# Wheeled greenhouse fogger

**Who and why**
Growers treat whole greenhouses against pests and mould. Today someone walks the aisles with a sprayer and breathes the agent. They need a machine that is wheeled in, set and left to fill the house with fog.

**What it does**
- Turns water and a dosed agent into fog: 5.5 L/h or more.
- Fog leaves at least 1.3 m above the floor and can be aimed all round by hand.
- Starts from its own panel, by timer or remotely.

**Liquids**
- Carries 7 kg of water and agent.
- Runs 30 minutes between hand fillings, or without a stop on a garden hose (G3/4).
- Agent never gets into the clean water.
- What the user fills comes out without tools. Leftover treated liquid drains within 5 minutes, without power or tools.

**Moving it**
- Passes aisles 550 mm wide; at most 1,050 mm long and 1,700 mm high.
- At most 50 kg dry.
- One person pushes it; the handle takes 150 N.
- Crosses ramps and side slopes of 1 in 8 without tipping or spilling.
- Two people lift it over a sill, filled, with 250 N each.

**Power and safety**
- 230 V, at most 440 W, on a standard IEC 60320 C13 cord.
- Condensing air and drips from above; it isn't hosed down.
- An earth fault cuts the mains. The user can test this from outside.
- One stop control ends the fogging.

**Business**
- 400 a year.
- A middle-priced professional machine: cost matters, but so do years of wet service.

## Design

**What the aisle, the ramp and the lift ask**

I budget 39 kg dry. With 5.5 L of water, 1.5 L of agent and 3.6 L being fogged, that makes 49.6 kg, or 487 N. A 1 in 8 ramp then asks 487 × 0.124 = 60 N of push. The handle is sized for 150 N, and each lifting grip for 250 N.

**Decisions**

1. **Fog by ultrasound.** Boiling 5.5 L/h takes 5.5 kg × 2.6 MJ/kg ÷ 3,600 s = 4 kW, nine times the power allowed. High-pressure nozzles need little power, but every agent would have to pass their fine holes. A bought twelve-disc module gives 6.5 L/h from 315 W and has no nozzle.

2. **Chamber high, containers low.** The chamber's floor is 545 mm up; tank and can stand on a front tray at 140. A chamber at tray height, with the electrics on top, would keep water off the mains, but leave no fall to the drain. Here the liquid stands about 0.4 m above the spout: 2.8 m/s through a 4 mm bore, at a flow factor of 0.6, is 21 mL/s, so 3.6 L takes about 3 minutes. A tank above the chamber would feed by gravity, but puts 5.5 kg at the top and under the hood. The price is liquid above the mains, which decision 3 answers.

3. **A tight deck between wet and live.** Dripping water gets in through the 7 mm gap round the outlet pipe. It lands on a deck with a 25 mm rim and welded corners, passes under arches in the chamber's sides, and leaves by two drains and hoses to the ground. Screws through the deck's floor have sealing washers, and the harness entry stands 12 mm proud. Below, a closed bulkhead parts the pump bay from the mains bay at the rear.

4. **Levels that survive a slope.** The chamber is 350 × 220 mm, just over the 328 mm module. Liquid stands 30 mm above the discs, the low switch trips at 15, and the overflow's lip is at 64. The overflow sits at mid-length in a side wall, so only side slope counts: 110 × 0.125 = 14 mm. A chamber that is filled on a side slope and then turned round on it gets that twice, 30 + 2 × 14 = 58: a lip at 50 would spill, and this one leaves 6. The overflow leads to the ground, clear of the electrics. Water and agent enter at 86. On a ramp, an overfull chamber stands at 64 + 75 × 0.125 = 73 there, and would just reach inlets 14 mm lower. On a side slope it can stand at 64 + 220 × 0.125 = 92 at the agent's inlet, where only the pump's pinched tube stops it; the water's inlet is on the overflow's side.

5. **Air straight from the door.** A 120 mm fan draws through the door's filter, with foam round the joint, so no air comes from the cabinet. It enters the chamber 105 mm above the liquid, dives under a baffle and leaves round a splash plate. I estimate 150 m³/h, or 4.9 m/s in the pipe, still to be tested. The fan's 0.04 N m at 6,400 rpm is 27 W, from a 36 W motor.

6. **Drain pipe as the outlet.** PVC pipe of 110 × 3.2, a 45° elbow and a short tube put the mouth's lower edge at 1,442 mm. The riser stands 50 mm deep in a turned PVC socket. A lip seal, not a squeezed O-ring, holds the aim, because a hand must turn it: an estimated 1.3 N m is 8 N at the mouth.

7. **Two liquids, two pumps.** One mixed tank would need one pump, but makes the water tank a chemical tank. Peristaltic pumps draw water and agent separately; their pinched tubes stop backflow. Each gives 300 mL/min, or 18 L/h, so it has ample reserve over 6.5 L/h. Their motors are rated 0.15 N m, with 0.4 N m at peak.

8. **Two fixed wheels, two casters.** Four casters would drift down a side slope; a barrow leg would make the user carry part of 50 kg. The rear wheels are 200 mm, the casters 100. Rocked back, each rear wheel takes 244 N at budget mass. On each side, 122 N × 14.9 mm over the tapped axle's 135 mm³ is 13 MPa. Chocks get forgotten, so each rear wheel has a foot brake under its fork plate, with the pedal behind the wheel. Brakes on the casters would hold little, as these bear only about 15% of the weight when the tray is uphill and its containers are empty. Filled, at an estimated 55.8 kg, the machine pulls with 68 N on 1 in 8: at a friction of 0.5, each of the two shoes must press with 68 N.

9. **One bent tube as handle.** It is 304 stainless, 25 × 1.2, in six saddles. A 150 N push acts 461 mm above the top saddles: 34.6 N m per leg over 510 mm³ is 68 MPa. A rib behind the rear panel carries the thrust to the side panels.

10. **A hood that lifts the machine and comes off.** The grips' 500 N passes to the deck through two M5 screws and two M4 studs, about 125 N each. With the riser out, one plug and the two screws free the hood; it slides 7 mm forward and lifts. Two friction hinges give 1.1 N m against the door's 0.6 kg × 9.81 × 0.143 m = 0.84 N m.

11. **Only low voltage in the hood.** The red rocker breaks the 24 V rail of fan, pumps, valve and the contactor that feeds the atomizer's supply. A 6 A, 30 mA breaker stands behind a clear flap in the left wall. The supplies have reserve: 7 A of 12.5 A, and 2.8 A of 4.5 A.

**How 400 a year are made**

- Body, deck, hood: laser-cut or punched DC01 of 1 and 1.5 mm, folded, welded, powder coated. Moulds for shells this large don't suit 400 a year. Large bend radii appear only at the hood's shoulders.
- Bearers and forks: S235, 2 and 3 mm, with weld nuts where no spanner reaches.
- Chamber: 316, 1 and 2 mm, TIG and spot welded and passivated, because it holds agent.
- Inner plates and brackets: galvanised sheet.
- Axles and spacers: turned 303. Seals: die-cut foam. Keypad: laser-cut acrylic and EPDM.
- Bought: wheels, foot brakes, casters, bearings, atomizer, fan, pumps, valves, floats, supplies, breaker, modem, elbow, containers, 8 × 12 silicone hose.

**Leads and hoses**

Five leads reach the pump bay through one sealed entry, then dip so that drops fall off. The agent's suction hose has 250 mm of slack, so the can's insert lifts out with its hose on.

**Order of assembly**

1. Weld and coat the lower body; bolt on forks, brakes and casters, fit wheels and wall fittings.
2. Lower in the gear plate, built on the bench; add inlet, breaker and pumps.
3. Weld and leak-test chamber and deck; join them and screw the deck down.
4. Run hoses through the open front hatch, shut it, set in tank and can.
5. Fit the hood, plug it in, rivet on the door; add cover, handle and duct.
6. Test earth and insulation, fill and run.

For service, the rear cover opens the mains bay, and the hatch behind the containers opens the pumps.

**Check against the brief**

- Fog 5.5 L/h: met by the module's rating, 6.5 L/h; the whole machine is to be tested.
- Outlet 1.3 m up, aimed all round: met, 1,442 mm.
- Panel, timer, remote start: keypad, controller and modem are there; to be tested.
- 7 kg of liquid: met, 5.5 L of water and 1.5 L of agent.
- 30 minutes: met once the chamber is full, (5.5 − 1) ÷ 6.5 = 0.69 h, or 41 minutes. Missed from a dry start, which first takes 3.6 L, unless the tank is then topped up. So the controller must be programmed to fill the chamber while the user sets the machine up, in at most 3.6 ÷ 0.3 = 12 minutes, and to ask for the top-up then: at a timer or remote start nobody is there to pour.
- Garden hose, G3/4: met for water; the 1.5 L of agent still has to be refilled by hand. How often depends on the dose, which the buyer must name.
- Clean water kept apart, containers out without tools: met by separate containers and pumps, and caps turned by hand.
- Drained in 5 minutes: about 3, to be tested. The flat floor keeps a film, and wiping it means taking off the hood. This stays open: the floor must fall towards the drain, unless the buyer accepts a film.
- Aisle 550 mm: met, 414 mm, or 490 with both casters swung outwards.
- Length and height: met, 932 of 1,050 mm and 1,520 of 1,700.
- 50 kg dry: not certain until it is weighed. The detailed parts add up to an estimated 45.2 kg, above my budget.
- Pushed by one person: 68 N on 1 in 8, filled, plus rolling resistance, which is to be measured.
- Handle 150 N: met in the tube, 68 MPa against a yield of about 205; the sheet behind the lowest saddles is to be tested.
- 1 in 8: met at rest, with 6 mm left below the overflow even if the chamber is filled on a side slope and then turned round on it. Tipping is estimated at 16° against 7°; sloshing is to be tested, and so is the hold of the parking brakes on 1 in 8, on wet ground too.
- Lift at 250 N each: missed. The parts' estimated 45.2 kg asks about 274 N each, against 244 N at budget mass; lifting out the full water tank first brings it under 250 N. Filled, 55.8 − 500 ÷ 9.81 = 4.83 kg must go. Hood and deck in aluminium, half as thick again, save only about 3.6 of their 7.4 kg, so the lower body must follow, and its steel bearers and the deck's stainless hose tails can no longer be welded on: to be worked out and weighed, at a higher price. The model below doesn't have this lighter body, and must have it before release.
- 440 W: not shown; to be measured. 382 W of load through supplies of an assumed 88% efficiency is 434 W. Under 382 ÷ 440 = 87% it misses, so supplies must be chosen that surely exceed this. A pump's free start would add some 20 W for a moment, and miss the limit by 14. So the controller starts each pump gently, by pulsing its switch, and it draws no more than when it runs. Whether that still turns a pump whose tube has long lain pinched is to be tested.
- C13 cord, one stop: met by the C14 inlet and the red rocker.
- Earth fault cuts the mains, tested from outside: met for all that lies behind the breaker. The short lead from the inlet to the breaker has only the inlet's fuse. It runs in a second insulating sleeve from end to end, so that no single fault reaches the steel.
- Drips and condensation: to be tested. The rear vents are open slots, so a hose jet would get in. Condensing air does too: the controller and display boards need a protective coat, which isn't in the model yet, and the supplies a rating for it.
- Years of wet service: open. The lives of the powder coat, discs and pump tubes are to be tested with the agent.
- Price: not costed.

design.py (build123d, millimetres) builds the pieces and their assembly, and ends with product, the parts list, where each made piece names the folder of its shop programs. Its other words: bodies: what moves as one, the first standing still; joins: how the copies of a body hold; joints: a tree, each at 0 in the pose drawn; stops: copies that meet at the end of a range; rolls: how it runs on the floor; cables: drawn only; order: each copy with the way it comes from, and how far; show: about six seconds of the product at work; along: threaded on before the wire is fixed; carries: the load of its use; yearly: how many are made in a year; spec: the ratings, loads, sizes and flows of such a product; drives: what moves each axis; tools: tool points with their payload. Part 1 of 4:

FILE: design.py
"""Wheeled ultrasonic fogger for greenhouses. x: from the rear wall to the tray, y: to the left, z: up from the floor.
The one-off panels share the cabinet's datum as their origin, so that a hole pattern stands once for both pieces that it joins."""
import math

from build123d import *


# ---- Sheet
SKIN, FRAME, BEARER, FORK_T = 1, 1.5, 2, 3
CLEAR = {3: 3.4, 4: 4.5, 5: 5.5, 6: 6.6, 8: 9}  # clearance holes
CLINCH = {3: (4.2, 6.3, 1.5), 4: (5.4, 7.9, 2), 5: (6.4, 8.7, 2), 6: (8.7, 11, 4)}  # self-clinching nuts: hole, body, height
STANDOFF = {3: 4.2, 5: 7.1}  # self-clinching standoffs: hole; those of M5 need sheet of 1.3 or more
WELD_NUT_HOLE, WELD_NUT_PILOT = 10.5, (10.4, 0.9)  # DIN 929 M8
GASKET_T, GASKET_GAP, GASKET_SPACER = 3, 2, (5.6, 8)  # sponge, free and squeezed; the screws clamp through spacers that lie in it
SNAP_GAP = 0.2  # under a snap, for the powder coat
SEALING_WASHER, CORNER_GAP = {4: (4.2, 10, 1.5), 5: (5.2, 12, 1.5)}, 0.2  # one shuts each screw hole in the deck; between two rims, before the weld

# ---- Cabinet
LENGTH, HALF = 500, 198
LID_Z, SEAM_Z, BELLY_Z, SKIRT_Z, STEP_X = 800, 510, 226, 127, 248
SHOULDER_R, SEAM_GAP = 28, 0.5
INSIDE = HALF - SKIN
LEDGE = 20  # the side panels' flange under the deck
SKIRT_HOLE, SKIRT_COUNT, SKIRT_PITCH, SKIRT_FIRST = 5.5, (12, 10), (19, 31), (271, 169)
COVER_W, COVER_Z, COVER_NOTCH = 247, 293, (200, 9)
SLOT, SLOT_Y, SLOT_ROWS, SLOT_PITCH, SLOT_Z = (82, 4.5), 61, 10, 18.8, 317
COVER_SCREWS = [(0, s * y, z) for y, z in ((92, 503), (105, 303)) for s in (-1, 1)]
REAR_WINDOW, REAR_WINDOW_Z = (222, 184), 403
REAR_RIB = 18  # depth of the rib that takes the handle's thrust to the side panels
INLET_AT, INLET_CUT, INLET_PITCH, INLET_FLANGE = (0, -80, 267), (27.5, 47.5), 58, (33, 68, 3)  # IEC 60320 C14 with fuse and switch
INLET_SCREWS = [(0, INLET_AT[1], INLET_AT[2] + s * INLET_PITCH / 2) for s in (-1, 1)]
HATCH, HATCH_Z, HATCH_LAP = (250, 144), 322, 16  # can and tank are lifted out to reach it
HATCH_SCREWS = [(LENGTH, s * (HATCH[0] - HATCH_LAP) / 2, HATCH_Z + k * (HATCH[1] / 2 - HATCH_LAP)) for s in (-1, 1) for k in (-1, 1)]
BULKHEAD_X, BULKHEAD_LIP = 228, 16  # it shuts the mains bay off from the pump bay, up to the deck
BREAKER_AT, BREAKER_CUT, BREAKER_PROUD = (80, HALF, 335), (37, 46), 1  # its nose fills a cut-out in the left wall: it is tested and reset from outside
BREAKER_FRAME, BREAKER_FLAP, FLAP_PIN, FLAP_SWING = (104, 72, 4), (56, 60, 10), (33, 7), 110  # pin: up, out
BREAKER_HAT, BREAKER_PITCH = 62, (84, 52)  # the width of the bracket's hat; the window's screws hold the bracket too
BREAKER_SCREWS = [(BREAKER_AT[0] + i * BREAKER_PITCH[0] / 2, HALF, BREAKER_AT[2] + j * BREAKER_PITCH[1] / 2) for i in (-1, 1) for j in (-1, 1)]
AERIAL_AT, AERIAL = (160, HALF, 455), (80, 15)  # outside the steel, with the left wall as its ground plane
BOOT_XS, BOOT_WALL, BOOT_NECK, BOOT_GRIP = (14, 36, 54), 2, 12, 1.5  # over the inlet's tabs: mouth, shoulder, end; it is so much smaller than the body
TRAY_END, TRAY_Z, TRAY_H, TRAY_HOLE = 710, 140, 52, (641, 183, 5)
TRAY_DRAINS = [(LENGTH + 10, -185, TRAY_Z), (LENGTH + 10, 185, TRAY_Z), (660, -60, TRAY_Z)]
BAY_DRAINS, DRAIN_HOLE = [(20, -60, BELLY_Z), (20, 60, BELLY_Z), ((STEP_X + LENGTH) / 2, 0, SKIRT_Z)], 8
ACCESS_HOLE = 10.5  # for a plate screw on its driver, behind the legs of the handle

# ---- Running gear
AXLE_X, TRACK, WHEEL_D, TYRE_W, RIM_D = 132, 288, 200, 76, 140
TREADS, TREAD_DEPTH, CROWN, HUB_W, HUB_RIBS = 18, 2.5, 8, 60, 10
BEARING = (12, 28, 8)  # 6001
FORK_L, FORK_GAP, FORK_RIB, FORK_KNEE, FORK_APEX, FORK_TIP_R = 143, 82, 15, 23, -54, 32
FORK_PLATE_W, FORK_HOLES, FORK_PLATE_WINDOW = 102, (100, 44), (70, 56)
BRAKE_T, BRAKE_W, BRAKE_SHOE, BRAKE_PEDAL = 2, 64, (-84, -42, 12), (-160, -80)  # shoe: x, z, radius; pedal: its end; both from the fork plate's underside, above the axle
AXLE_D, AXLE_L, AXLE_TAP, AXLE_DRILL, SPACER_D, SPACER_BORE = 11.98, FORK_GAP - 0.4, 18, 23, 16, 12.2
AXLE_EDGE, SPACER_EDGE = 0.5, 0.3  # chamfers
DISTANCE_L = HUB_W - 2 * BEARING[2] + 0.2  # longer than the seats lie apart, so that the screws clamp the inner rings only
SPACER_L = (FORK_GAP - DISTANCE_L) / 2 - BEARING[2]
AXLE_BEARER_W, AXLE_BEARER_H, AXLE_BEARER_WINDOW = 150, 22, (104, 190)
CASTER_X, CASTER_Y, CASTER_H, CASTER_D, CASTER_W, CASTER_TRAIL = 655, 157, 123, 100, 36, 38
CASTER_PLATE, CASTER_HOLES, CASTER_GAP = (92, 78, 3), (72, 60), 41
CASTER_BEARER, CASTER_BEARER_WINDOW = (100, 392), (56, 220)  # the window lets water out
WHEELS = [(AXLE_X, s * TRACK / 2, WHEEL_D / 2) for s in (-1, 1)]
CASTERS = [(CASTER_X, s * CASTER_Y, CASTER_H) for s in (-1, 1)]
FORK_BOLTS = [(x + i * FORK_HOLES[0] / 2, y + j * FORK_HOLES[1] / 2, BELLY_Z) for x, y, _ in WHEELS for i in (-1, 1) for j in (-1, 1)]
CASTER_BOLTS = [(x + i * CASTER_HOLES[0] / 2, y + j * CASTER_HOLES[1] / 2, z) for x, y, z in CASTERS for i in (-1, 1) for j in (-1, 1)]

# ---- Handle
TUBE_D, TUBE_WALL, TUBE_R = 25, 1.2, 50
LEG_Y, LEG_Z, KNEE_Z, BAR_Z, LEAN = 160, 231, 514, 966, 20
SADDLE_ZS, SADDLE_W, SADDLE_L, SADDLE_PITCH, SADDLE_PINCH = (275, 379, 495), 20, 67, 50, 0.5
SADDLES = [(0, s * LEG_Y, z) for s in (-1, 1) for z in SADDLE_ZS]
SADDLE_SCREWS = [(x, y + s * SADDLE_PITCH / 2, z) for x, y, z in SADDLES for s in (-1, 1)]

# ---- Hood
DOOR_W, DOOR_TOP, DOOR_R, DOOR_GAP, KEYHOLE = 288, 780, 15, 1, (6, 2)  # keyhole: eye, slit
GRILLE_Y, GRILLE_Z, DOOR_GRILLE = 20, 693, (6, 13, 9.5, 5, 5)  # rings, first radius, pitch, slot, spoke
HINGE_Y, RIVET_PITCH, RIVET_D, HOOD_RIVET_Z, DOOR_RIVET_Z = 102, 14, 2.4, 785, 764
PIVOT_X, PIVOT_Z, LEAF_T, NECK, NECK_END, KNUCKLE, HINGE_PIN = 3.5, 788.5, 1.5, (9.8, 12.3), 38, 2.2, 2.4
RIVET_HOLE = RIVET_D + 0.3  # before the powder coat
HOOD_RIVETS = [(0, s * HINGE_Y + k * RIVET_PITCH / 2, HOOD_RIVET_Z) for s in (-1, 1) for k in (-1, 1)]
DOOR_RIVETS = [(0, s * HINGE_Y, DOOR_RIVET_Z - k * RIVET_PITCH) for s in (-1, 1) for k in (0, 1)]
DOOR_SWING = 129  # the door's edges meet the bends of the handle, far from the hinges
FILTER, FILTER_R, FILTER_T = 140, 24, 1.5
GRIP_X, GRIP_Z, GRIP, GRIP_CUT, GRIP_DEPTH = 265, 591, (117, 68, 3), (107, 58), 24
KEYPAD_X, KEYPAD, FILM, FILM_T = 138, (156, 213, 3), (140, 197), 0.5
LENS_X, LENS = 146, (26, 62)
KEY_X, KEY_YS, KEY_D, KEY_T, KEY_WELL = 105, (-63, -14, 14, 63), 13, 1, 25
LAMPS, LAMP_D = [(165, 68), (150, -66), (162, -66), (174, -66)], 3.2
ROCKER_AT, ROCKER_RIM, ROCKER_CUT, ROCKER_THROW = (90, -133, LID_Z), (40, 29, 2), (36, 25), 16
KEYPAD_WINDOW = (88, 164)
DISPLAY_BOARD, DISPLAY_DROP, BOARD_T, BOARD_CORNER = (118, 156), 8, 1.6, 2
DISPLAY_HOLES = [(-53, -65), (-53, 0), (-53, 65), (53, -65), (53, 65)]
DISPLAY_POSTS = [(KEYPAD_X + x, y, LID_Z) for x, y in DISPLAY_HOLES]
DISPLAY_SOCKET = (-53, -32)

# ---- Mist duct: PVC pipe 110 x 3.2
PIPE_X, PIPE_D, PIPE_WALL, PIPE_HOLE = 372, 110, 3.2, 124
BEND_Z, BEND_R, BEND, CUFF_D, CUFF_L, CUFF_FLOOR, OUTLET_L = 1287, 61, 45, 119, 60, 4, 209
SOCKET_BORE, SOCKET_THROAT, SOCKET_DEPTH, SOCKET_NECK, SOCKET_SPIGOT = 110.5, 102, 50, 126, 122
SOCKET_FLANGE, SOCKET_FLANGE_T, SOCKET_UP, SOCKET_DOWN, SOCKET_PCD = 156, 7, 26, 30, 141
SOCKET_EDGE, RISER_LEAD = 1, 1.5  # chamfers
LIP_SEAL_H, GROOVE_D, GROOVE_W, GROOVE_DOWN = 5, 118, 5.5, 10

# ---- Deck and fog chamber
DECK_PLAY, DECK_RIM, DECK_TAB = 1, 25, (112, 180, 574)  # play in the hood at the sides and the front; tab: from y, to y, up to z
DECK_TOP, DECK_REAR, HOOD_SLIDE = SEAM_Z + FRAME, 10, 7  # the hood slides forward off its studs before it lifts
DECK_DRAINS, DECK_STUB = [(275, s * 165, SEAM_Z) for s in (-1, 1)], 15  # the deck is a tight pan: what gets in round the riser, or leaks, runs down two hoses to the ground
DECK_SCREWS = [(x, s * 187, SEAM_Z) for s in (-1, 1) for x in (40, 270, 460)]
DECK_TAPE = (6, 2 * (HALF - LEDGE) + 1, 1.5)  # on the rear rib and on the bulkhead, pressed against both ledges: it keeps water out of the mains bay
DECK_TAPES = [(x - DECK_TAPE[0] / 2, 0, SEAM_Z - SKIN / 2) for x in (FRAME + REAR_RIB, BULKHEAD_X + BULKHEAD_LIP)]
HOOD_SCREW_Z = 526
HOOD_SCREWS = [(DECK_REAR, s * 137, HOOD_SCREW_Z) for s in (-1, 1)]  # behind the door's keyholes; a lift at the grips shears them
HOOD_STUDS, STUD_HOLE = [(LENGTH, s * 186, HOOD_SCREW_Z) for s in (-1, 1)], 5  # they stand in closed holes of the deck's front rim
HOOD_LUG_YS, HOOD_LUG_ZS = (126, 147, 190), (514, 534, 539, 565)
LATCH_AT, LATCH_D, LATCH_L, PLUNGER_D = (DECK_REAR, 0, HOOD_SCREW_Z), 10, 38, 7
WASHER = (4.3, 9, 0.8)  # M4: ISO 7089
TUB_X0, TUB_X1, TUB_HALF, TUB_Z, TUB_TOP, TUB_LIP, TUB_CORNER = 100, 450, 110, 545, 764, 20, 3
TUB_ARCH = (270, 24)  # under each side wall, so that water on the deck reaches either drain
TUB_IN, TUB_MID, TUB_FLOOR = TUB_HALF - SKIN, (TUB_X0 + TUB_X1) / 2, TUB_Z + SKIN
TUB_RIM = (TUB_X1 - TUB_X0 + 2 * (TUB_LIP - SKIN), 2 * (TUB_IN + TUB_LIP))
TUB_LID_Z = TUB_TOP + GASKET_GAP
SOCKET_Z = TUB_LID_Z + BEARER + GASKET_GAP
RISER_Z = SOCKET_Z + SOCKET_UP - SOCKET_DEPTH
RISER_L = BEND_Z - CUFF_FLOOR - RISER_Z
SIDE_LID_SCREWS = [(TUB_MID + k * 95, s * (TUB_HALF + 10), TUB_TOP) for s in (-1, 1) for k in (-1, 1)]
END_LID_SCREWS = [(x, y, TUB_TOP) for x in (TUB_X0 - 10, TUB_X1 + 10) for y in (-65, 65)]
LID_SCREWS = SIDE_LID_SCREWS + END_LID_SCREWS
FOOT_SCREWS = [(TUB_MID + k * 160, s * (TUB_HALF - 11), DECK_TOP) for s in (-1, 1) for k in (-1, 1)]
SOCKET_HOLES = [(SOCKET_PCD / 2 * math.cos(math.radians(a)), SOCKET_PCD / 2 * math.sin(math.radians(a)), 0) for a in range(30, 360, 60)]
SOCKET_STUDS = [(PIPE_X + x, y, TUB_LID_Z + BEARER) for x, y, _ in SOCKET_HOLES]  # welded on, so that no hole passes the gasket
BAFFLE_X, BAFFLE_Z = 140, 655  # all discs lie beyond it
SPLASH, SPLASH_Z, SPLASH_LEG_Y, SPLASH_LEG_W = (134, 132), 705, 70, 40
ATOMIZER_X, ATOMIZER, DISC_PITCH = 282, (328, 85, 28), (50, 42)
STRAP_XS, STRAP_W, STRAP_PITCH = (ATOMIZER_X - 100, ATOMIZER_X + 100), 21.6, 108  # each fills the lane between two rows of disc rings
STRAP_STUDS = [(x, s * STRAP_PITCH / 2, TUB_FLOOR) for x in STRAP_XS for s in (-1, 1)]
AIR_BOX_X, AIR_BOX_HALF, AIR_BOX_ZS = 49, 100, (628, 758)
AIR_SLOT, AIR_SILL = (192, 45), 709  # the sill lies 105 above the liquid, which reaches it at a tilt of 30 degrees
FAN, FAN_BORE, FAN_PITCH, FAN_HUB, GUARD_T, GUARD_RISE, FAN_GRILLE = (120, 38), 115, 105, 54, 2, 3, (3, 32, 10.5, 9, 4)
FAN_AT = (AIR_BOX_X, GRILLE_Y, GRILLE_Z)
FAN_SCREWS = [(AIR_BOX_X, GRILLE_Y + i * FAN_PITCH / 2, GRILLE_Z + j * FAN_PITCH / 2) for i in (-1, 1) for j in (-1, 1)]
SHROUD_X, INTAKE_SEAL_W, INTAKE_SEAL_T = AIR_BOX_X - FAN[1] - FRAME, 7, 10  # the shut door's filter squeezes the seal to 7
LEVEL, LOW_LEVEL, OVERFLOW = 30, 15, 64  # above the discs: where the floats switch, and the overflow's lip
FLOAT_RISE, FITTING_BORE = 10, 7  # a float's reed switches at 10 degrees, when the liquid stands this far above its axis
DISC_Z = TUB_FLOOR + ATOMIZER[2]
FLOATS = [(x, TUB_HALF, DISC_Z + level - FLOAT_RISE) for x, level in ((205, LOW_LEVEL), (240, LEVEL))]  # beside the overflow, so that a slope moves the liquid alike at both
FILLERS = [(350, s * TUB_HALF, 664) for s in (-1, 1)]  # agent, water; an overfull chamber doesn't reach them on a ramp
SPILL_AT, GLAND_AT = (TUB_MID, TUB_HALF, DISC_Z + OVERFLOW + FITTING_BORE / 2), (121, TUB_HALF, 660)
DRAIN_Y, DRAIN_STUB, DRAIN_BORE = -60, 60, 6
DRAIN_AT = (425, DRAIN_Y, TUB_Z)
FITTING_HOLE, FITTING_OUT, FITTING_STUB, FITTING_THREAD, M16_HOLE, M20_HOLE = 12.2, 18, 11, 12, 16.2, 20.2
SEAL_T, SEAL_GAP = 1.5, 1.2  # free and squeezed
LOOM_AT, LOOM, LOOM_RISE = (66, -72, DECK_TOP), (18, 60), 12  # the harness rises through a sealed entry in this slot
RISING_LEADS, RISING_EARTH = {"low float": 3, "work float": 3, "fan": 3}, (-67, 3)  # diameters; y and diameter
HOOD_SOCKET, HOOD_SOCKET_ENDS, HOOD_PLUG_ENDS = (45, -122, DECK_TOP), (-12, 20), (9, 66)  # right behind the door: its one plug frees the hood
HOOD_LEADS = {"stop": (5, (2, -2, 0)), "display": (4.5, (-2, 2, 0)), "earth": (3, (-2.8, -2.8, 0))}  # diameter, place in the bundle
DECK_GLAND = (GLAND_AT[0], 160, DECK_TOP)

# ---- Cans, pumps and hoses: silicone 8 x 12
HOSE_D, HOSE_BORE, BARB_D, BARB_RIDGE, BARB_L, GROMMET_HOLE = 12, 8, 8.4, 9.2, 17, 16
CAN_AT, CAN, CAN_CAP = (559, -145, TRAY_Z + FRAME), (110, 92, 165), (40, 18)
TANK_AT, TANK, TANK_WALL, TANK_DOME, TANK_CAP, CAP_BARBS = (601, 98, TRAY_Z + FRAME), (188, 188, 176), 2, 37, (60, 23), 12
CAP_WALL, CAP_SEAT, CAN_NECK, TANK_NECK = 3, 4, 24, 22  # the neck ends CAP_SEAT under the cap's top
CAN_TOP, TANK_TOP = CAN_AT[2] + CAN[2] + CAN_NECK + CAP_SEAT, TANK_AT[2] + TANK[2] + TANK_DOME + TANK_NECK + CAP_SEAT
TANK_SIDE, TANK_BEAD = TANK_AT[1] - TANK[1] / 2, 0.8  # the lid snaps over the bead
TANK_FLOAT, DIP_END = (555, TANK_SIDE, 172), TRAY_Z + 7
AGENT_Z, DRAIN_Z, WATER_Z, FILL_Z = 383, 410, 527, 556  # the four hoses pass the front wall
UNION_AT, UNION_IN, UNION_OUT = (LENGTH, DRAIN_Y, DRAIN_Z), 8, 3
SPOUT_AT, COCK_L, COCK_BALL = (TRAY_END, DRAIN_Y, 173), 40, 12  # the chamber is emptied here, to waste
COCK_AT = (TRAY_END - FRAME - COCK_L / 2, *SPOUT_AT[1:])
VALVE_AT, VALVE_THREAD, VALVE_PITCH, VALVE_TAIL = (LENGTH, -22, 220), 26.44, 44, (15, 45)  # G3/4, for a garden hose; tail: out, deep
VALVE_SCREWS = [(LENGTH, VALVE_AT[1], VALVE_AT[2] + s * VALVE_PITCH / 2) for s in (-1, 1)]
BRACKET_X, BRACKET_YS, BRACKET_H, BRACKET_FOOT = 309, (-80, 80), 96, 20
PUMP_Z, PUMP_HEAD, PUMP_PORTS, PUMP_STUB, PUMP_PITCH, PUMP_MOTOR = 310, (62, 28), 15, 33, 74, (36, 62)
PUMPS = [(BRACKET_X, s * 40, PUMP_Z) for s in (-1, 1)]  # agent, water
PUMP_SCREWS = [(x, y, z + s * PUMP_PITCH / 2) for x, y, z in PUMPS for s in (-1, 1)]
BRACKET_SCREWS = [(BULKHEAD_X, y + s * 11, PUMP_Z + k * 32) for y, s in zip(BRACKET_YS, (-1, 1)) for k in (-1, 1)]
PORT_X, PORT_Z, FEED_Y = BRACKET_X + PUMP_HEAD[1] / 2, PUMP_Z + PUMP_STUB, TUB_HALF + SEAL_GAP + FITTING_OUT
(AGENT_IN, AGENT_OUT), (WATER_IN, WATER_OUT) = [(y - PUMP_PORTS, y + PUMP_PORTS) for _, y, _ in PUMPS]  # both pumps turn the same way, and draw at their right port
AGENT_Y, WATER_Y, FILL_Y, FILL_X = CAN_AT[1], TANK_AT[1] + CAP_BARBS, TANK_AT[1] - CAP_BARBS, LENGTH - VALVE_TAIL[1]
FEED_X, FEED_Z = FILLERS[0][0], FILLERS[0][2] - FITTING_STUB
SUCTION_X, SUCTION_Y, SUCTION_RISE = 385, 164, 80  # the water's suction hose arches beside the chamber, and goes straight down through the deck
AGENT_LOOP = ((455, AGENT_Y), (385, -115), 250, 410)  # down, up, bottom, top: 250 of slack slide out through the wall, and the can's insert needs 210 to lift out
HOSES = {  # corners, and the radius of each bend
    "Agent suction": ([(*CAN_AT[:2], CAN_TOP + 1), (*CAN_AT[:2], AGENT_Z), (*AGENT_LOOP[0], AGENT_Z), (*AGENT_LOOP[0], AGENT_LOOP[2]), (*AGENT_LOOP[1], AGENT_LOOP[2]), (*AGENT_LOOP[1], AGENT_LOOP[3]),
                       (PORT_X, AGENT_IN, AGENT_LOOP[3]), (PORT_X, AGENT_IN, PORT_Z)], (28, 32, 36, 36, 36, 36)),
    "Water suction": ([(TANK_AT[0], WATER_Y, TANK_TOP + 1), (TANK_AT[0], WATER_Y, WATER_Z), (LENGTH + 14, SUCTION_Y, WATER_Z), (SUCTION_X + SUCTION_RISE, SUCTION_Y, WATER_Z), (SUCTION_X, SUCTION_Y, WATER_Z + SUCTION_RISE),
                       (SUCTION_X, SUCTION_Y, 465), (SUCTION_X, WATER_IN, 465), (PORT_X, WATER_IN, 410), (PORT_X, WATER_IN, PORT_Z)], (65, 40, 40, 30, 36, 36, 50)),
    "Agent feed": ([(PORT_X, AGENT_OUT, PORT_Z), (PORT_X, AGENT_OUT, 430), (FEED_X, -FEED_Y, 475), (FEED_X, -FEED_Y, FEED_Z)], (40, 40)),
    "Water feed": ([(PORT_X, WATER_OUT, PORT_Z), (PORT_X, WATER_OUT, 400), (FEED_X, FEED_Y, 470), (FEED_X, FEED_Y, FEED_Z)], (50, 50)),
    "Fill": ([(FILL_X, VALVE_AT[1] + VALVE_TAIL[0], VALVE_AT[2]), (FILL_X, FEED_Y, VALVE_AT[2]), (FILL_X, FEED_Y, FILL_Z), (LENGTH + 12, FEED_Y, FILL_Z), (TANK_AT[0], FILL_Y, FILL_Z), (TANK_AT[0], FILL_Y, TANK_TOP + 1)], (60, 36, 50, 80)),
    "Drain": ([(*DRAIN_AT[:2], TUB_Z - DRAIN_STUB), (*DRAIN_AT[:2], DRAIN_Z), (LENGTH - UNION_IN, DRAIN_Y, DRAIN_Z)], (45,)),
    "Waste": ([(LENGTH + UNION_OUT, DRAIN_Y, DRAIN_Z), (TANK_AT[0], DRAIN_Y, DRAIN_Z), (TANK_AT[0], *SPOUT_AT[1:]), (COCK_AT[0] - COCK_L / 2, *SPOUT_AT[1:])], (60, 40)),
    "Overflow": ([(SPILL_AT[0], FEED_Y, SPILL_AT[2] - FITTING_STUB), (SPILL_AT[0], FEED_Y, SKIRT_Z - 5)], ()),
    **{f"{side} spill": ([(x, y, z - DECK_STUB), (x, y, SKIRT_Z - 5)], ()) for side, (x, y, z) in zip(("Right", "Left"), DECK_DRAINS)},
    "Dip": ([(*CAN_AT[:2], CAN_TOP - CAP_SEAT - 1), (*CAN_AT[:2], DIP_END)], ()),
    "Tank dip": ([(TANK_AT[0], WATER_Y, TANK_TOP - CAP_SEAT - 1), (TANK_AT[0], WATER_Y, DIP_END)], ()),
}
OPEN_ENDED = ("Overflow", "Right spill", "Left spill", "Dip", "Tank dip")
DECK_GROMMETS = [(x, y, DECK_TOP) for x, y in ((FEED_X, -FEED_Y), (FEED_X, FEED_Y), (FILL_X, FEED_Y), (SPILL_AT[0], FEED_Y), (SUCTION_X, SUCTION_Y), DRAIN_AT[:2])]
TAB_GROMMETS = [(LENGTH - SKIN - DECK_PLAY, y, z) for y, z in ((SUCTION_Y, WATER_Z), (FEED_Y, FILL_Z))]
WALL_BUSH, BUSH_BORE = (LENGTH, AGENT_Y, AGENT_Z), HOSE_D + 1
FLOOR_GROMMETS = [(x, y, SKIRT_Z + FRAME) for x, y, *_ in [(SPILL_AT[0], FEED_Y)] + DECK_DRAINS]
FLOAT_SOCKET, PLUG_END = (LENGTH, -60, 215), 43  # the tank's float switch is unplugged here
PROBE_AT, PROBE_L = (LENGTH, -110, 465), 24  # in the open air, far from the supplies
WALL_FITTINGS = [UNION_AT, FLOAT_SOCKET, PROBE_AT]  # M12 x 1.5
HOOD_CLIPS, CLIP_RISE, CLIP_BORE = [(SKIN, -162, z) for z in (700, 730)], 7.5, 11  # they bear the plug and its leads while the hood is off
BULKHEAD_GROMMET, BULKHEAD_HOLE, BAY_LEAD_R = (BULKHEAD_X + FRAME, -135, 258), 20, 5.5
BAY_LEADS = {"agent pump": (3, 90), "water pump": (3, 18), "probe": (4, 162), "valve": (3, 306), "tank float": (4, 234)}  # diameter, angle in the grommet

# ---- Gear plate: places on it are (to the right, up) as seen from the rear
PLATE_HALF, PLATE_ZS, PLATE_STANDOFF = 176, (268, 502), 10
PLATE_BACK = BULKHEAD_X + FRAME - PLATE_STANDOFF
PLATE_X = PLATE_BACK - FRAME
PLATE_SCREWS = [(PLATE_BACK, y, z) for y, z in ((LEG_Y, 391), (-LEG_Y, 277), (-LEG_Y, 487), (31, 485))]
BIG_SUPPLY = dict(at=(-62, 320), size=(225, 124, 41), holes=(150, 50), thread=4, screw_in=4, poles=9, leads={0: 5, 2: 3, 7: 7}, window=(120, 40), ears=((-38, 71), (70, 71)))  # 48 V
SMALL_SUPPLY = dict(at=(-103, 450), size=(129, 97, 30), holes=(105, 77), thread=3, screw_in=2, poles=7, leads={0: 5, 2: 3, 5: 5}, window=(80, 56), ears=((71, 0), (33, -59)))  # 24 V
PLATE_WINDOWS = [*[(supply["at"], supply["window"]) for supply in (BIG_SUPPLY, SMALL_SUPPLY)], ((42, 444), (100, 44)), ((134, 430), (36, 90))]  # place, size
POLE_PITCH, POLE_END, POLE_COVER_T = 9.5, 17, 1.2
CARRIER_RIM, CARRIER_EAR, HEAD_HOLE = 8, 16, 10  # a supply comes out on its carrier, whose two ears face the rear window
RAIL_AT, RAIL, RAIL_PITCH = (88, 350), (44, 35, 7.5), 30  # top-hat rail, EN 60715
MODULE_W, MODULE_H, MODULE_NOSE, MODULE_CLAMP = 18, 84, 68, 35  # DIN 43880; nose and terminals from the rail's foot
BREAKER_FOOT = (BREAKER_AT[0], HALF + BREAKER_PROUD - MODULE_NOSE, BREAKER_AT[2])
MODEM_AT, MODEM, EAR_PITCH = (142, 332), (54, 76, 22), 86
BOARD_AT, BOARD, BOARD_STANDOFF = (42, 444), (130, 96), 10
BOARD_HOLES = [(i * 60, j * 43) for i in (-1, 1) for j in (-1, 1)] + [(0, 31), (0, -31)]
SOCKETS = {  # on the controller: JST family, poles, place. No two are alike; VH bears the whole current, XH is for 24 V and PH for 5 V
    "supply": ("VH", 2, -48, -40), "stop": ("VH", 3, -33, -40),
    "fan": ("XH", 2, 11, 40), "water pump": ("XH", 3, -15, -40), "agent pump": ("XH", 4, 12, -40), "valve": ("XH", 5, 28, -40), "contactor": ("XH", 6, 46, -40), "modem": ("XH", 7, -43, 40),
    "low float": ("PH", 2, 49, 40), "work float": ("PH", 3, 38, 40), "tank float": ("PH", 4, 26, 40), "probe": ("PH", 5, -24, 40), "display": ("PH", 6, -8, 40)}
JST = {"VH": dict(pitch=3.96, rim=5.84, deep=9.7, high=11, plugged=16.5, rise=0.35, amps=10), "XH": dict(pitch=2.5, rim=4.9, deep=5.75, high=7, plugged=10, rise=0.5, amps=3),
       "PH": dict(pitch=2, rim=3.9, deep=4.5, high=6, plugged=8, rise=0.35, amps=2)}  # rise: from the shroud's middle to its pins
VH_HOLES, VH_PEG = (1.7, 1.45), (-1.5, 3.4)  # for a pin and for the peg; the peg's place from pin 1
HEADERS = {name: f"{name.capitalize()} header" for name in SOCKETS}
XH_PITCH = JST["XH"]["pitch"]
EARTH_STUDS = {name: (40, y, BELLY_Z + FRAME) for name, y in (("inlet", -20), ("supplies", 30), ("to chamber", -110), ("to cover", 80), ("to deck", 130))}  # on the chassis
TUB_STUD, SHELL_STUD, COVER_STUD, DECK_STUD = (140, -TUB_HALF, 690), (30, -110, LID_Z - SKIN), (0, 0, 350), (100, 130, SEAM_Z)
STUD_FLANGE, STUD_WASHER, LUG_T, LUG_L = (5.5, 1), (5.6, 10, 1), 1, 18

UP, DOWN, FORE, AFT, LEFT, RIGHT = (0, 0, 1), (0, 0, -1), (1, 0, 0), (-1, 0, 0), (0, 1, 0), (0, -1, 0)
STAND = (Align.CENTER, Align.CENTER, Align.MIN)
HANG = (Align.CENTER, Align.CENTER, Align.MAX)


# ---- Places and features
def at(point, way=UP, out=0, across=None):
    """The place at point, moved out along way, with its z along way and its x along across."""
    return Location(Plane(Vector(point) + Vector(way) * out, across or (RIGHT if abs(way[0]) > 0.99 else FORE), way))


def back(way):
    return tuple(-v for v in way)


def on_plate(u, v, out=0):
    return (PLATE_X - out, -u, v)


def supply_screws(supply):
    (u, v), (a, b) = supply["at"], supply["holes"]
    return [on_plate(u + i * a / 2, v + j * b / 2) for i in (-1, 1) for j in (-1, 1)]


CARRIER_SCREWS = [on_plate(supply["at"][0] + u, supply["at"][1] + v) for supply in (BIG_SUPPLY, SMALL_SUPPLY) for u, v in supply["ears"]]
RAIL_SCREWS = [on_plate(RAIL_AT[0] + s * RAIL_PITCH / 2, RAIL_AT[1]) for s in (-1, 1)]
EAR_SCREWS = [on_plate(MODEM_AT[0], MODEM_AT[1] + s * EAR_PITCH / 2) for s in (-1, 1)]
BOARD_POSTS = [on_plate(BOARD_AT[0] + u, BOARD_AT[1] + v) for u, v in BOARD_HOLES]
BOARD_FACE = BOARD_STANDOFF - FRAME + BOARD_T


def bent_section(points, t, radii):
    """Sheet of thickness t that lies to the left of points, with these inside radii at its bends."""
    points = [Vector(p) for p in points]
    ways = [(b - a).normalized() for a, b in zip(points, points[1:])]
    lefts = [Vector(-w.Y, w.X) for w in ways]
    backs = [p + (a + b) * (t / (1 + a.dot(b))) for p, a, b in zip(points, lefts[:1] + lefts, lefts + lefts[-1:])]
    with BuildSketch() as section:
        Polygon(*points, *backs[::-1], align=None)
        for k, r in enumerate(radii, 1):
            inner, outer = (backs[k], points[k]) if ways[k - 1].cross(ways[k]).Z > 0 else (points[k], backs[k])
            fillet(section.vertices().sort_by_distance(inner)[0], r)
            fillet(section.vertices().sort_by_distance(outer)[0], r + t)
    return section.sketch


def fold(plane, points, t, start, end, r=None):
    """Extrudes a bent section from start to end along the axis that stands on plane."""
    way = Vector(*map(abs, plane.z_dir))
    extrude(Pos(way * start) * (plane * bent_section(points, t, [r or t] * (len(points) - 2))), amount=end - start, dir=way)


def holes(points, d, way, depth=12):
    with Locations(*[at(p, way) for p in points]):
        Cylinder(d / 2, depth, mode=Mode.SUBTRACT)


def window(point, size, t):
    """Lightens a level sheet whose underside lies at point."""
    blank = Face.make_rect(*size)
    extrude(Pos(point) * blank.fillet_2d(15, blank.vertices()), amount=t, dir=UP, mode=Mode.SUBTRACT)


def block(x0, x1, y0, y1, z0, z1, mode=Mode.ADD):
    with Locations(((x0 + x1) / 2, (y0 + y1) / 2, (z0 + z1) / 2)):
        Box(abs(x1 - x0), abs(y1 - y0), abs(z1 - z0), mode=mode)


def turned(*profile, mode=Mode.ADD):
    """Revolves (radius, z) points about z."""
    revolve(Face(Wire.make_polygon([(r, 0, z) for r, z in profile])), Axis.Z, mode=mode)


def hexagon(flats, z, height, mode=Mode.ADD):
    corners = [Vector(flats / math.sqrt(3), 0, z).rotate(Axis.Z, a) for a in range(0, 360, 60)]
    extrude(Face(Wire.make_polygon(corners)), amount=height, dir=UP, mode=mode)


def rounded_way(corners, radii):
    """The points where a run with round corners leaves each straight and joins the next, with its direction there and the middle of each bend."""
    corners = [Vector(p) for p in corners]
    ways = [(b - a).normalized() for a, b in zip(corners, corners[1:])]
    stations = [(corners[0], ways[0])]
    for p, a, b, r in zip(corners[1:], ways, ways[1:], radii):
        half = math.radians(a.get_angle(b)) / 2
        stations += [(p - a * r * math.tan(half), a), (p + (b - a).normalized() * r * (1 / math.cos(half) - 1), (a + b).normalized()), (p + b * r * math.tan(half), b)]
    return stations + [(corners[-1], ways[-1])]


def bent_tube(corners, radii, d, bore):
    stations = rounded_way(corners, radii)
    points = [p for p, _ in stations]
    with BuildPart() as tube:
        with BuildLine() as path:
            for k in range(0, len(points) - 1, 3):
                Line(points[k], points[k + 1])
                if k + 3 < len(points):
                    ThreePointArc(*points[k + 1:k + 4])
        with BuildSketch(Plane(points[0], z_dir=stations[0][1])):
            Circle(d / 2)
            Circle(bore / 2, mode=Mode.SUBTRACT)
        sweep(path=path.wire())
    return tube.part


def barb(place, bore=5.5):
    """A tail for 8 mm hose, along the z of place."""
    profile = [(bore / 2, -4), (BARB_D / 2, -4), (BARB_D / 2, BARB_L - 6), (BARB_RIDGE / 2, BARB_L - 6), (HOSE_BORE / 2 - 0.5, BARB_L - 1), (bore / 2, BARB_L - 1)]
    add(place * Solid.revolve(Face(Wire.make_polygon([(r, 0, z) for r, z in profile])), 360, Axis.Z))


# ---- Lower body: one weldment, MIG stitched inside, its outer corners TIG welded and ground flush
def make_chassis():
    with BuildPart() as chassis:
        fold(Plane.XZ, [(FRAME, BELLY_Z), (STEP_X, BELLY_Z), (STEP_X, SKIRT_Z), (LENGTH - FRAME, SKIRT_Z)], FRAME, -INSIDE, INSIDE)
        holes(FORK_BOLTS, CLEAR[8], UP)
        holes(BAY_DRAINS, DRAIN_HOLE, UP)
        holes(FLOOR_GROMMETS, GROMMET_HOLE, UP)
    return chassis.part


def side_panel():
    with BuildPart() as panel:
        fold(Plane.YZ, [(HALF, SKIRT_Z), (HALF, SEAM_Z), (HALF - LEDGE, SEAM_Z)], SKIN, 0, LENGTH)
        block(0, STEP_X, 0, 2 * HALF, SKIRT_Z, BELLY_Z, Mode.SUBTRACT)
        with BuildSketch(Plane.XZ.offset(-HALF)):
            with Locations(SKIRT_FIRST):
                with GridLocations(*SKIRT_PITCH, *SKIRT_COUNT, align=Align.MIN):
                    Circle(SKIRT_HOLE / 2)
        extrude(amount=SKIN, mode=Mode.SUBTRACT)
        holes([p for p in DECK_SCREWS if p[1] > 0], CLINCH[5][0], UP)
    return panel.part


def make_side_panel_left():
    with BuildPart() as panel:
        add(side_panel())
        with Locations(BREAKER_AT):
            Box(BREAKER_CUT[0], 4 * SKIN, BREAKER_CUT[1], mode=Mode.SUBTRACT)
        holes(BREAKER_SCREWS, CLEAR[3], LEFT)
        holes([AERIAL_AT], FITTING_HOLE, LEFT)
    return panel.part


def make_side_panel_right():
    with BuildPart() as panel:
        add(side_panel())
        mirror(about=Plane.XZ, mode=Mode.REPLACE)
    return panel.part


def end_wall(bottom):
    """A wall between the side panels, notched for their ledges."""
    with BuildSketch() as wall:
        edge = HALF - LEDGE - 0.2
        Polygon((0, bottom), (INSIDE, bottom), (INSIDE, SEAM_Z - 2 * SKIN), (INSIDE - SKIN, SEAM_Z - SKIN), (edge, SEAM_Z - SKIN), (edge, SEAM_Z), (0, SEAM_Z), align=None)
        mirror(about=Plane.YZ)
    return Plane.YZ * wall.sketch


def make_rear_panel():
    with BuildPart() as panel:
        extrude(end_wall(BELLY_Z), amount=FRAME, dir=FORE)
        with BuildSketch(Plane.YZ):
            with Locations((0, REAR_WINDOW_Z)):
                RectangleRounded(*REAR_WINDOW, 10)
            with Locations(INLET_AT[1:]):
                RectangleRounded(*INLET_CUT, 1.5)
        extrude(amount=FRAME, mode=Mode.SUBTRACT)
        holes(COVER_SCREWS + INLET_SCREWS, CLINCH[3][0], FORE)
        holes(SADDLE_SCREWS, CLINCH[6][0], FORE)
        holes([(0, y, z) for _, y, z in PLATE_SCREWS if abs(y) == LEG_Y], ACCESS_HOLE, FORE)
    return panel.part


def make_rear_rib():
    with BuildPart() as rib:
        with BuildSketch():
            Rectangle(REAR_RIB, 2 * (INSIDE - SKIN), align=(Align.MIN, Align.CENTER))
        extrude(amount=BEARER)
    return rib.part


def make_front_panel():
    with BuildPart() as panel:
        extrude(Pos(LENGTH, 0, 0) * end_wall(SKIRT_Z), amount=FRAME, dir=AFT)
        with BuildSketch(Plane.YZ.offset(LENGTH)):
            with Locations((0, HATCH_Z)):
                RectangleRounded(HATCH[0] - 2 * HATCH_LAP, HATCH[1] - 2 * HATCH_LAP, 25)
        extrude(amount=-FRAME, mode=Mode.SUBTRACT)
        holes(HATCH_SCREWS, CLINCH[3][0], FORE)
        holes([WALL_BUSH], GROMMET_HOLE, FORE)
        holes(WALL_FITTINGS, FITTING_HOLE, FORE)
        holes([VALVE_AT], math.ceil(VALVE_THREAD), FORE)
        holes(VALVE_SCREWS, CLEAR[4], FORE)
    return panel.part


def make_bulkhead():
    """Closed: its top lip lies under the ledges and bears the deck's tape, and a bead of seam sealer runs along its foot and its lips."""
    lip, bottom, top, bend = BULKHEAD_X + BULKHEAD_LIP, BELLY_Z + FRAME, SEAM_Z - SKIN, 2 * FRAME
    with BuildPart() as wall:
        fold(Plane.XY, [(lip, INSIDE), (BULKHEAD_X, INSIDE), (BULKHEAD_X, -INSIDE), (lip, -INSIDE)], FRAME, bottom, top - bend)
        fold(Plane.XZ, [(lip, top), (BULKHEAD_X, top), (BULKHEAD_X, bottom)], FRAME, bend - INSIDE, INSIDE - bend)
        for s in (-1, 1):  # the lips meet at the corners, which are welded shut
            block(BULKHEAD_X + bend, lip, s * (INSIDE - bend), s * (INSIDE - SKIN), top - FRAME, top)
            block(BULKHEAD_X + bend, lip, s * (INSIDE - FRAME), s * INSIDE, top - bend, top - FRAME - CORNER_GAP)
        holes(PLATE_SCREWS, STANDOFF[5], FORE, 30)
        holes(BRACKET_SCREWS, CLINCH[5][0], FORE)
        holes([BULKHEAD_GROMMET], BULKHEAD_HOLE, FORE)
    return wall.part


def make_tray():
    top, bend = TRAY_Z + TRAY_H, 2 * FRAME
    with BuildPart() as tray:
        fold(Plane.YZ, [(-HALF, top), (-HALF, TRAY_Z), (HALF, TRAY_Z), (HALF, top)], FRAME, LENGTH, TRAY_END - bend)
        fold(Plane.XZ, [(LENGTH, TRAY_Z), (TRAY_END, TRAY_Z), (TRAY_END, top)], FRAME, bend - HALF, HALF - bend)
        for s in (-1, 1):  # the rims meet at the corners, which are welded shut
            block(TRAY_END - bend, TRAY_END - FRAME - CORNER_GAP, s * HALF, s * (HALF - FRAME), TRAY_Z + bend, top)
            block(TRAY_END - FRAME, TRAY_END, s * (HALF - bend), s * HALF, TRAY_Z + bend, top)
        holes([(TRAY_HOLE[0], s * HALF, TRAY_HOLE[1]) for s in (-1, 1)], TRAY_HOLE[2], LEFT)
        holes([SPOUT_AT], 10.2, FORE)
        holes(TRAY_DRAINS, DRAIN_HOLE, UP)
    return tray.part


def make_axle_bearer():
    x0, x1, z = AXLE_X - AXLE_BEARER_W / 2, AXLE_X + AXLE_BEARER_W / 2, BELLY_Z + FRAME
    with BuildPart() as bearer:
        fold(Plane.XZ, [(x0, z + AXLE_BEARER_H), (x0, z), (x1, z), (x1, z + AXLE_BEARER_H)], BEARER, 6 - HALF, HALF - 6)
        holes(FORK_BOLTS, WELD_NUT_HOLE, UP)
        window((AXLE_X, 0, z), AXLE_BEARER_WINDOW, BEARER)
    return bearer.part


def make_caster_bearer():
    x0, x1 = CASTER_X - CASTER_BEARER[0] / 2, CASTER_X + CASTER_BEARER[0] / 2
    with BuildPart() as bearer:
        fold(Plane.XZ, [(x0, TRAY_Z), (x0, CASTER_H), (x1, CASTER_H), (x1, TRAY_Z)], BEARER, -CASTER_BEARER[1] / 2, CASTER_BEARER[1] / 2)
        holes(CASTER_BOLTS, WELD_NUT_HOLE, UP)
        window((CASTER_X, 0, CASTER_H), CASTER_BEARER_WINDOW, BEARER)
    return bearer.part


def make_rear_cover():
    with BuildPart() as cover:
        with BuildSketch(Plane.YZ):
            with Locations((0, (COVER_Z + SEAM_Z) / 2)):
                Rectangle(COVER_W, SEAM_Z - COVER_Z)
            with Locations((0, COVER_Z + COVER_NOTCH[1] / 2)):  # clears the mains inlet
                Rectangle(*COVER_NOTCH, mode=Mode.SUBTRACT)
            with Locations(*[(s * SLOT_Y, SLOT_Z + k * SLOT_PITCH) for s in (-1, 1) for k in range(SLOT_ROWS)]):
                SlotOverall(*SLOT, mode=Mode.SUBTRACT)
        extrude(amount=-SKIN)
        holes(COVER_SCREWS, CLEAR[3], FORE)
    return cover.part


def make_pump_hatch():
    with BuildPart() as hatch:
        with BuildSketch(Plane.YZ.offset(LENGTH)):
            with Locations((0, HATCH_Z)):
                RectangleRounded(*HATCH, 6)
        extrude(amount=SKIN)
        holes(HATCH_SCREWS, CLEAR[3], FORE)
    return hatch.part


def make_gear_plate():
    with BuildPart() as plate:
        with BuildSketch(Plane.YZ.offset(PLATE_X)):
            with Locations((0, sum(PLATE_ZS) / 2)):
                RectangleRounded(2 * PLATE_HALF, PLATE_ZS[1] - PLATE_ZS[0], 4)
            for (u, v), size in PLATE_WINDOWS:
                with Locations((-u, v)):
                    RectangleRounded(*size, 8, mode=Mode.SUBTRACT)
        extrude(amount=FRAME)
        holes(PLATE_SCREWS, CLEAR[5], FORE)
        holes(supply_screws(BIG_SUPPLY) + supply_screws(SMALL_SUPPLY), HEAD_HOLE, FORE)
        holes(RAIL_SCREWS + CARRIER_SCREWS, CLINCH[4][0], FORE)
        holes(EAR_SCREWS, CLINCH[3][0], FORE)
        holes(BOARD_POSTS, STANDOFF[3], FORE)
    return plate.part


def carrier(supply):
    """Its thickness lets the screws into the supply's base as far as the supply allows, and no further."""
    a, b = supply["holes"]
    with BuildPart() as plate:
        with BuildSketch():
            RectangleRounded(a + 2 * CARRIER_RIM, b + 2 * CARRIER_RIM, 4)
            for u, v in supply["ears"]:
                SlotCenterPoint((u, v / 2) if v else (u / 2, 0), (u, v), CARRIER_EAR)
            RectangleRounded(*supply["window"], 8, mode=Mode.SUBTRACT)
            with GridLocations(a, b, 2, 2):
                Circle(CLEAR[supply["thread"]] / 2, mode=Mode.SUBTRACT)
            with Locations(*supply["ears"]):
                Circle(CLEAR[4] / 2, mode=Mode.SUBTRACT)
        extrude(amount=BEARER)
    return plate.part


def make_atomizer_supply_carrier():
    return carrier(BIG_SUPPLY)


def make_control_supply_carrier():
    return carrier(SMALL_SUPPLY)


def make_pump_bracket():
    x, (y0, y1) = BULKHEAD_X + FRAME, BRACKET_YS
    with BuildPart() as bracket:
        fold(Plane.XY, [(x + FRAME, y0 - BRACKET_FOOT), (x + FRAME, y0), (BRACKET_X, y0), (BRACKET_X, y1), (x + FRAME, y1), (x + FRAME, y1 + BRACKET_FOOT)], FRAME, PUMP_Z - BRACKET_H / 2, PUMP_Z + BRACKET_H / 2)
        holes(PUMPS, PUMP_MOTOR[0] + 1, FORE)
        holes(PUMP_SCREWS, CLINCH[4][0], FORE)
        holes(BRACKET_SCREWS, CLEAR[5], FORE)
    return bracket.part


def make_breaker_bracket():
    """Its web has the flange of a top-hat rail, EN 60715, 35 x 1, and the breaker snaps onto it."""
    (x, _, z), web, leg, end = BREAKER_AT, BREAKER_FOOT[1] + RAIL[2] - SKIN, BREAKER_HAT / 2, BREAKER_FRAME[0] / 2
    foot, wing = INSIDE - SKIN, BREAKER_PITCH[1] / 2 + 7
    with BuildPart() as bracket:
        fold(Plane.XY, [(x - end, foot), (x - leg, foot), (x - leg, web), (x + leg, web), (x + leg, foot), (x + end, foot)], SKIN, z - RAIL[1] / 2, z + RAIL[1] / 2)
        for s in (-1, 1):
            block(x + s * (leg + 3 * SKIN), x + s * end, foot, INSIDE, z - wing, z + wing)
        holes(BREAKER_SCREWS, CLINCH[3][0], LEFT)
    return bracket.part

# ---- Rear wheels
def make_fork_cheek():
    """The axle is the origin; the ribs stand out along y."""
    top, flat = BELLY_Z - FORK_T - WHEEL_D / 2, FORK_L / 2 - 2 * FORK_T
    with BuildPart() as cheek:
        fold(Plane.XY, [(-FORK_L / 2, FORK_RIB), (-FORK_L / 2, 0), (FORK_L / 2, 0), (FORK_L / 2, FORK_RIB)], FORK_T, FORK_KNEE, top)
        with BuildSketch(Plane.XZ) as tip:
            Polygon((-flat, FORK_KNEE), (0, FORK_APEX), (flat, FORK_KNEE), align=None)
            fillet(tip.vertices().sort_by(Axis.Y)[0], FORK_TIP_R)
        extrude(amount=FORK_T, dir=LEFT)
        holes([(0, 0, 0)], 8.4, LEFT)
    return cheek.part


def make_fork_plate():
    with BuildPart() as plate:
        with BuildSketch():
            RectangleRounded(FORK_L + 10, FORK_PLATE_W, 4)
            RectangleRounded(*FORK_PLATE_WINDOW, 15, mode=Mode.SUBTRACT)
            with GridLocations(*FORK_HOLES, 2, 2):
                Circle(CLEAR[8] / 2, mode=Mode.SUBTRACT)
        extrude(amount=FORK_T)
    return plate.part


def make_wheel_brake():
    """The fork plate's underside is z = 0, above the axle. Drawn released: a foot on the pedal locks the shoe onto the tread."""
    (x, z, r), y, bolts = BRAKE_SHOE, BRAKE_W / 2, -FORK_HOLES[0] / 2
    with BuildPart() as brake:
        block(bolts - 20, bolts + 12, -y, y, -BRAKE_T, 0)
        for s in (-1, 1):
            block(x - r + 4, bolts - 12, s * y, s * (y - BRAKE_T), z + 5, 0)
        with Locations(at((x, 0, z), LEFT)):
            Cylinder(r, BRAKE_W)
        fold(Plane.XZ, [(x, z), BRAKE_PEDAL], 3, -20, 20)
        holes([(bolts, s * FORK_HOLES[1] / 2, 0) for s in (-1, 1)], CLEAR[8], UP)
    return brake.part


def make_axle():
    with BuildPart() as axle:
        Cylinder(AXLE_D / 2, AXLE_L)
        chamfer(axle.edges().filter_by(GeomType.CIRCLE), AXLE_EDGE)
        for s in (-1, 1):  # M8 from each end
            tap, drill = s * (AXLE_L / 2 - AXLE_TAP), s * (AXLE_L / 2 - AXLE_DRILL)
            turned((0, s * AXLE_L / 2), (4 + AXLE_EDGE, s * AXLE_L / 2), (4, s * (AXLE_L / 2 - AXLE_EDGE)), (4, tap), (3.4, tap), (3.4, drill), (0, drill - s * 2), mode=Mode.SUBTRACT)
    return axle.part


def spacer(length):
    with BuildPart() as sleeve:
        Cylinder(SPACER_D / 2, length, align=STAND)
        chamfer(sleeve.edges().filter_by(GeomType.CIRCLE), SPACER_EDGE)
        Hole(SPACER_BORE / 2)
    return sleeve.part


def make_wheel_spacer():
    return spacer(SPACER_L)


def make_distance_tube():
    return spacer(DISTANCE_L)


def tyre_body(less):
    r, w = WHEEL_D / 2 - less, TYRE_W / 2 - less
    with BuildPart() as body:
        with BuildSketch(Plane.XZ) as section:
            with BuildLine():
                Polyline((RIM_D / 2 + 10, w), (RIM_D / 2 + 9, w - 2), (RIM_D / 2, w - 4), (RIM_D / 2, 4 - w), (RIM_D / 2 + 9, 2 - w), (RIM_D / 2 + 10, -w), (r - CROWN, -w))
                ThreePointArc((r - CROWN, -w), (r, 0), (r - CROWN, w))
                Line((r - CROWN, w), (RIM_D / 2 + 10, w))
            make_face()
            fillet(section.vertices().group_by(Axis.X)[-1], 10 - less)
        revolve(axis=Axis.Z)
    return body.part


def make_tyre():
    with BuildPart() as groove:  # one arm of the arrow tread, and its hook
        with BuildSketch(Plane.YZ.offset(WHEEL_D / 2 + 1)):
            Polygon((-14, -3), (-11, -4), (4, 18), (15, 40), (12, 40), (2, 19), align=None)
            Polygon((-4, -3), (-1, -4), (6, 5), (0, 11), (-1, 9), (3, 5), align=None)
        extrude(amount=-14)
        add(tyre_body(TREAD_DEPTH), mode=Mode.SUBTRACT)
    with BuildPart() as tyre:
        add(tyre_body(0))
        with Locations(*[Rot(0, 0, 180 * k / TREADS) for k in range(0, 2 * TREADS, 2)]):
            add(groove.part, mode=Mode.SUBTRACT)
        with Locations(*[Rot(0, 0, 180 * k / TREADS) for k in range(1, 2 * TREADS, 2)]):
            add(groove.part.mirror(Plane.XY), mode=Mode.SUBTRACT)
    return tyre.part


def make_wheel_hub():
    r, w = RIM_D / 2, HUB_W / 2
    with BuildPart() as hub:
        turned((0, -w), (19, -w), (20, -2), (r - 4, -2), (r - 3, -w - 3), (r, -w - 3), (r, w + 3), (r - 3, w + 3), (r - 4, 2), (20, 2), (19, w), (0, w))
        with PolarLocations(r / 2 + 7, HUB_RIBS, 90):
            Box(r - 18, 2.5, HUB_W - 4)
        seat, bore = w - BEARING[2], (BEARING[1] - 0.06) / 2  # the wheel's maker sizes the seats; shoulders and spacers hold the bearings both ways
        turned((0, -w), (bore, -w), (bore, -seat), (12, -seat), (12, seat), (bore, seat), (bore, w), (0, w), mode=Mode.SUBTRACT)
    return hub.part


def ring(bore, d, height):
    with BuildPart() as part:
        Cylinder(d / 2, height, align=STAND)
        Hole(bore / 2)
    return part.part


# ---- Casters: the top of the plate is the origin, and the wheel trails along x
CASTER_AXLE = (CASTER_TRAIL, 0, CASTER_D / 2 - CASTER_H)


def make_caster_plate():
    with BuildPart() as plate:
        with BuildSketch():
            RectangleRounded(*CASTER_PLATE[:2], 6)
            with GridLocations(*CASTER_HOLES, 2, 2):
                Circle(CLEAR[8] / 2, mode=Mode.SUBTRACT)
        extrude(amount=-CASTER_PLATE[2])
        turned((0, -3), (28, -3), (26, -8), (6, -8), (6, -13.2), (9, -13.2), (7, -16), (0, -16))  # upper race and king pin
    return plate.part


def make_caster_fork():
    x, _, z = CASTER_AXLE
    with BuildPart() as fork:
        with BuildSketch(Plane.XY.offset(-10.5)) as plan:  # pressed from 2.5 sheet
            with Locations((15, 0)):
                Rectangle(82, CASTER_GAP + 5)
            fillet(plan.vertices().group_by(Axis.X)[0], 20)
        extrude(amount=z)
        with BuildSketch(Plane.XY.offset(-13)) as room:
            with Locations((20, 0)):
                Rectangle(87, CASTER_GAP)
            fillet(room.vertices().group_by(Axis.X)[0], 17.5)
        extrude(amount=z, mode=Mode.SUBTRACT)
        with BuildSketch(Plane.XZ) as side:
            Polygon((-26, -10.5), (-26, -34), (4, -52), (x + 11, z - 24), (x + 8, -21), (x + 12, -20), (x + 12, -10.5), align=None)
            fillet(side.vertices().sort_by(Axis.Y)[0], 11)
        extrude(amount=CASTER_GAP, both=True, mode=Mode.INTERSECT)
        for s in (-1, 1):  # a crease stiffens each leg
            block(1, 3, s * (CASTER_GAP / 2 + 1.7), s * CASTER_GAP, -54, -30, Mode.SUBTRACT)
        turned((0, -10.5), (22, -10.5), (22, -8.05), (0, -8.05))  # lower race
        holes([(0, 0, -10)], 12.2, UP)
        with Locations(at(CASTER_AXLE, LEFT)):
            Cylinder(4, CASTER_GAP + 2)
            Cylinder(5, CASTER_GAP + 8)
    return fork.part


def make_caster_wheel():
    r, w = CASTER_D / 2 - 10, CASTER_W / 2
    with BuildPart() as wheel:
        turned((5.05, -CASTER_GAP / 2 + 0.2), (11, -CASTER_GAP / 2 + 0.2), (12, -w - 1), (r - 3, 1 - w), (r - 2, -w), (r, -w), (r, -5), (r + 3, -5), (r + 3, 5), (r, 5), (r, w), (r - 2, w), (r - 3, w - 1), (12, w + 1), (11, CASTER_GAP / 2 - 0.2), (5.05, CASTER_GAP / 2 - 0.2))
    return wheel.part


def make_caster_tread():
    with BuildPart() as tread:
        Cylinder(CASTER_D / 2, CASTER_W)
        fillet(tread.edges().filter_by(GeomType.CIRCLE), 7)
        Hole(CASTER_D / 2 - 10)
        Cylinder(CASTER_D / 2 - 7, 10, mode=Mode.SUBTRACT)  # keyed on a rib of the rim
    return tread.part


# ---- Handle
BAR_X = -TUBE_D / 2 - (BAR_Z - KNEE_Z) * math.tan(math.radians(LEAN))
LEG = [(-TUBE_D / 2, LEG_Z), (-TUBE_D / 2, KNEE_Z), (BAR_X, BAR_Z)]
HANDLE_WAY = [(x, -LEG_Y, z) for x, z in LEG] + [(x, LEG_Y, z) for x, z in LEG[::-1]]


def make_handle():
    return bent_tube(HANDLE_WAY, [TUBE_R] * 4, TUBE_D, TUBE_D - 2 * TUBE_WALL)


def make_saddle():
    """The wall lies at y = 0. As bent, the feet stand off it by more than tube and bends stray."""
    # The screws draw the feet down flat on the wall, which squeezes the tube with 1.2 kN; the saddle is drawn as bent
    r = TUBE_D / 2
    with BuildPart() as saddle:
        fold(Plane.XY, [(r, r), (r, SADDLE_PINCH), (SADDLE_L / 2, SADDLE_PINCH)], FRAME, -SADDLE_W / 2, SADDLE_W / 2)
        mirror(about=Plane.YZ)
        with BuildSketch(Plane.XY.offset(-SADDLE_W / 2)):
            with Locations((0, r)):
                Circle(r + FRAME)
                Circle(r, mode=Mode.SUBTRACT)
                Rectangle(SADDLE_L, TUBE_D, align=(Align.CENTER, Align.MAX), mode=Mode.SUBTRACT)
        extrude(amount=SADDLE_W)
        holes([(s * SADDLE_PITCH / 2, 0, 0) for s in (-1, 1)], CLEAR[6], LEFT)
    return saddle.part


def make_tube_plug():
    r = TUBE_D / 2 - TUBE_WALL
    with BuildPart() as plug:
        turned((0, -2), (TUBE_D / 2 - 1, -2), (TUBE_D / 2, -1), (TUBE_D / 2, 0), (r - 1.2, 0), (r - 1.2, 13), (r - 2.8, 13), (r - 2.8, 0), (0, 0))
        for z in range(2, 13, 3):  # the ribs are 1 larger as sold, and fold back in the tube
            turned((r - 2, z), (r + 0.02, z), (r + 0.02, z + 0.9), (r - 2, z + 0.9))
    return plug.part


# ---- Hood
def make_hood_shell():
    bottom = SEAM_Z + SEAM_GAP
    with BuildPart() as hood:
        fold(Plane.YZ, [(HALF, bottom), (HALF, LID_Z), (-HALF, LID_Z), (-HALF, bottom)], SKIN, 0, LENGTH, SHOULDER_R - SKIN)
        with BuildSketch(Plane.XY.offset(LID_Z)):
            with Locations((PIPE_X, 0)):
                Circle(PIPE_HOLE / 2)
            with Locations((KEYPAD_X, 0)):
                RectangleRounded(*KEYPAD_WINDOW, 4)
            with Locations(ROCKER_AT[:2]):
                Rectangle(*ROCKER_CUT)
        extrude(amount=-SKIN, mode=Mode.SUBTRACT)
        with BuildSketch(Plane.XZ):
            with Locations((GRIP_X, GRIP_Z)):
                RectangleRounded(*GRIP_CUT, 2)
        extrude(amount=HALF, both=True, mode=Mode.SUBTRACT)
        holes(DISPLAY_POSTS, STANDOFF[3], UP)
    return hood.part


def arch(width, bottom, top, r):
    """A panel across the cabinet with round upper corners."""
    with BuildSketch() as panel:
        with Locations((0, (bottom + top) / 2)):
            Rectangle(width, top - bottom)
        fillet(panel.vertices().group_by(Axis.Y)[-1], r)
    return Plane.YZ * panel.sketch
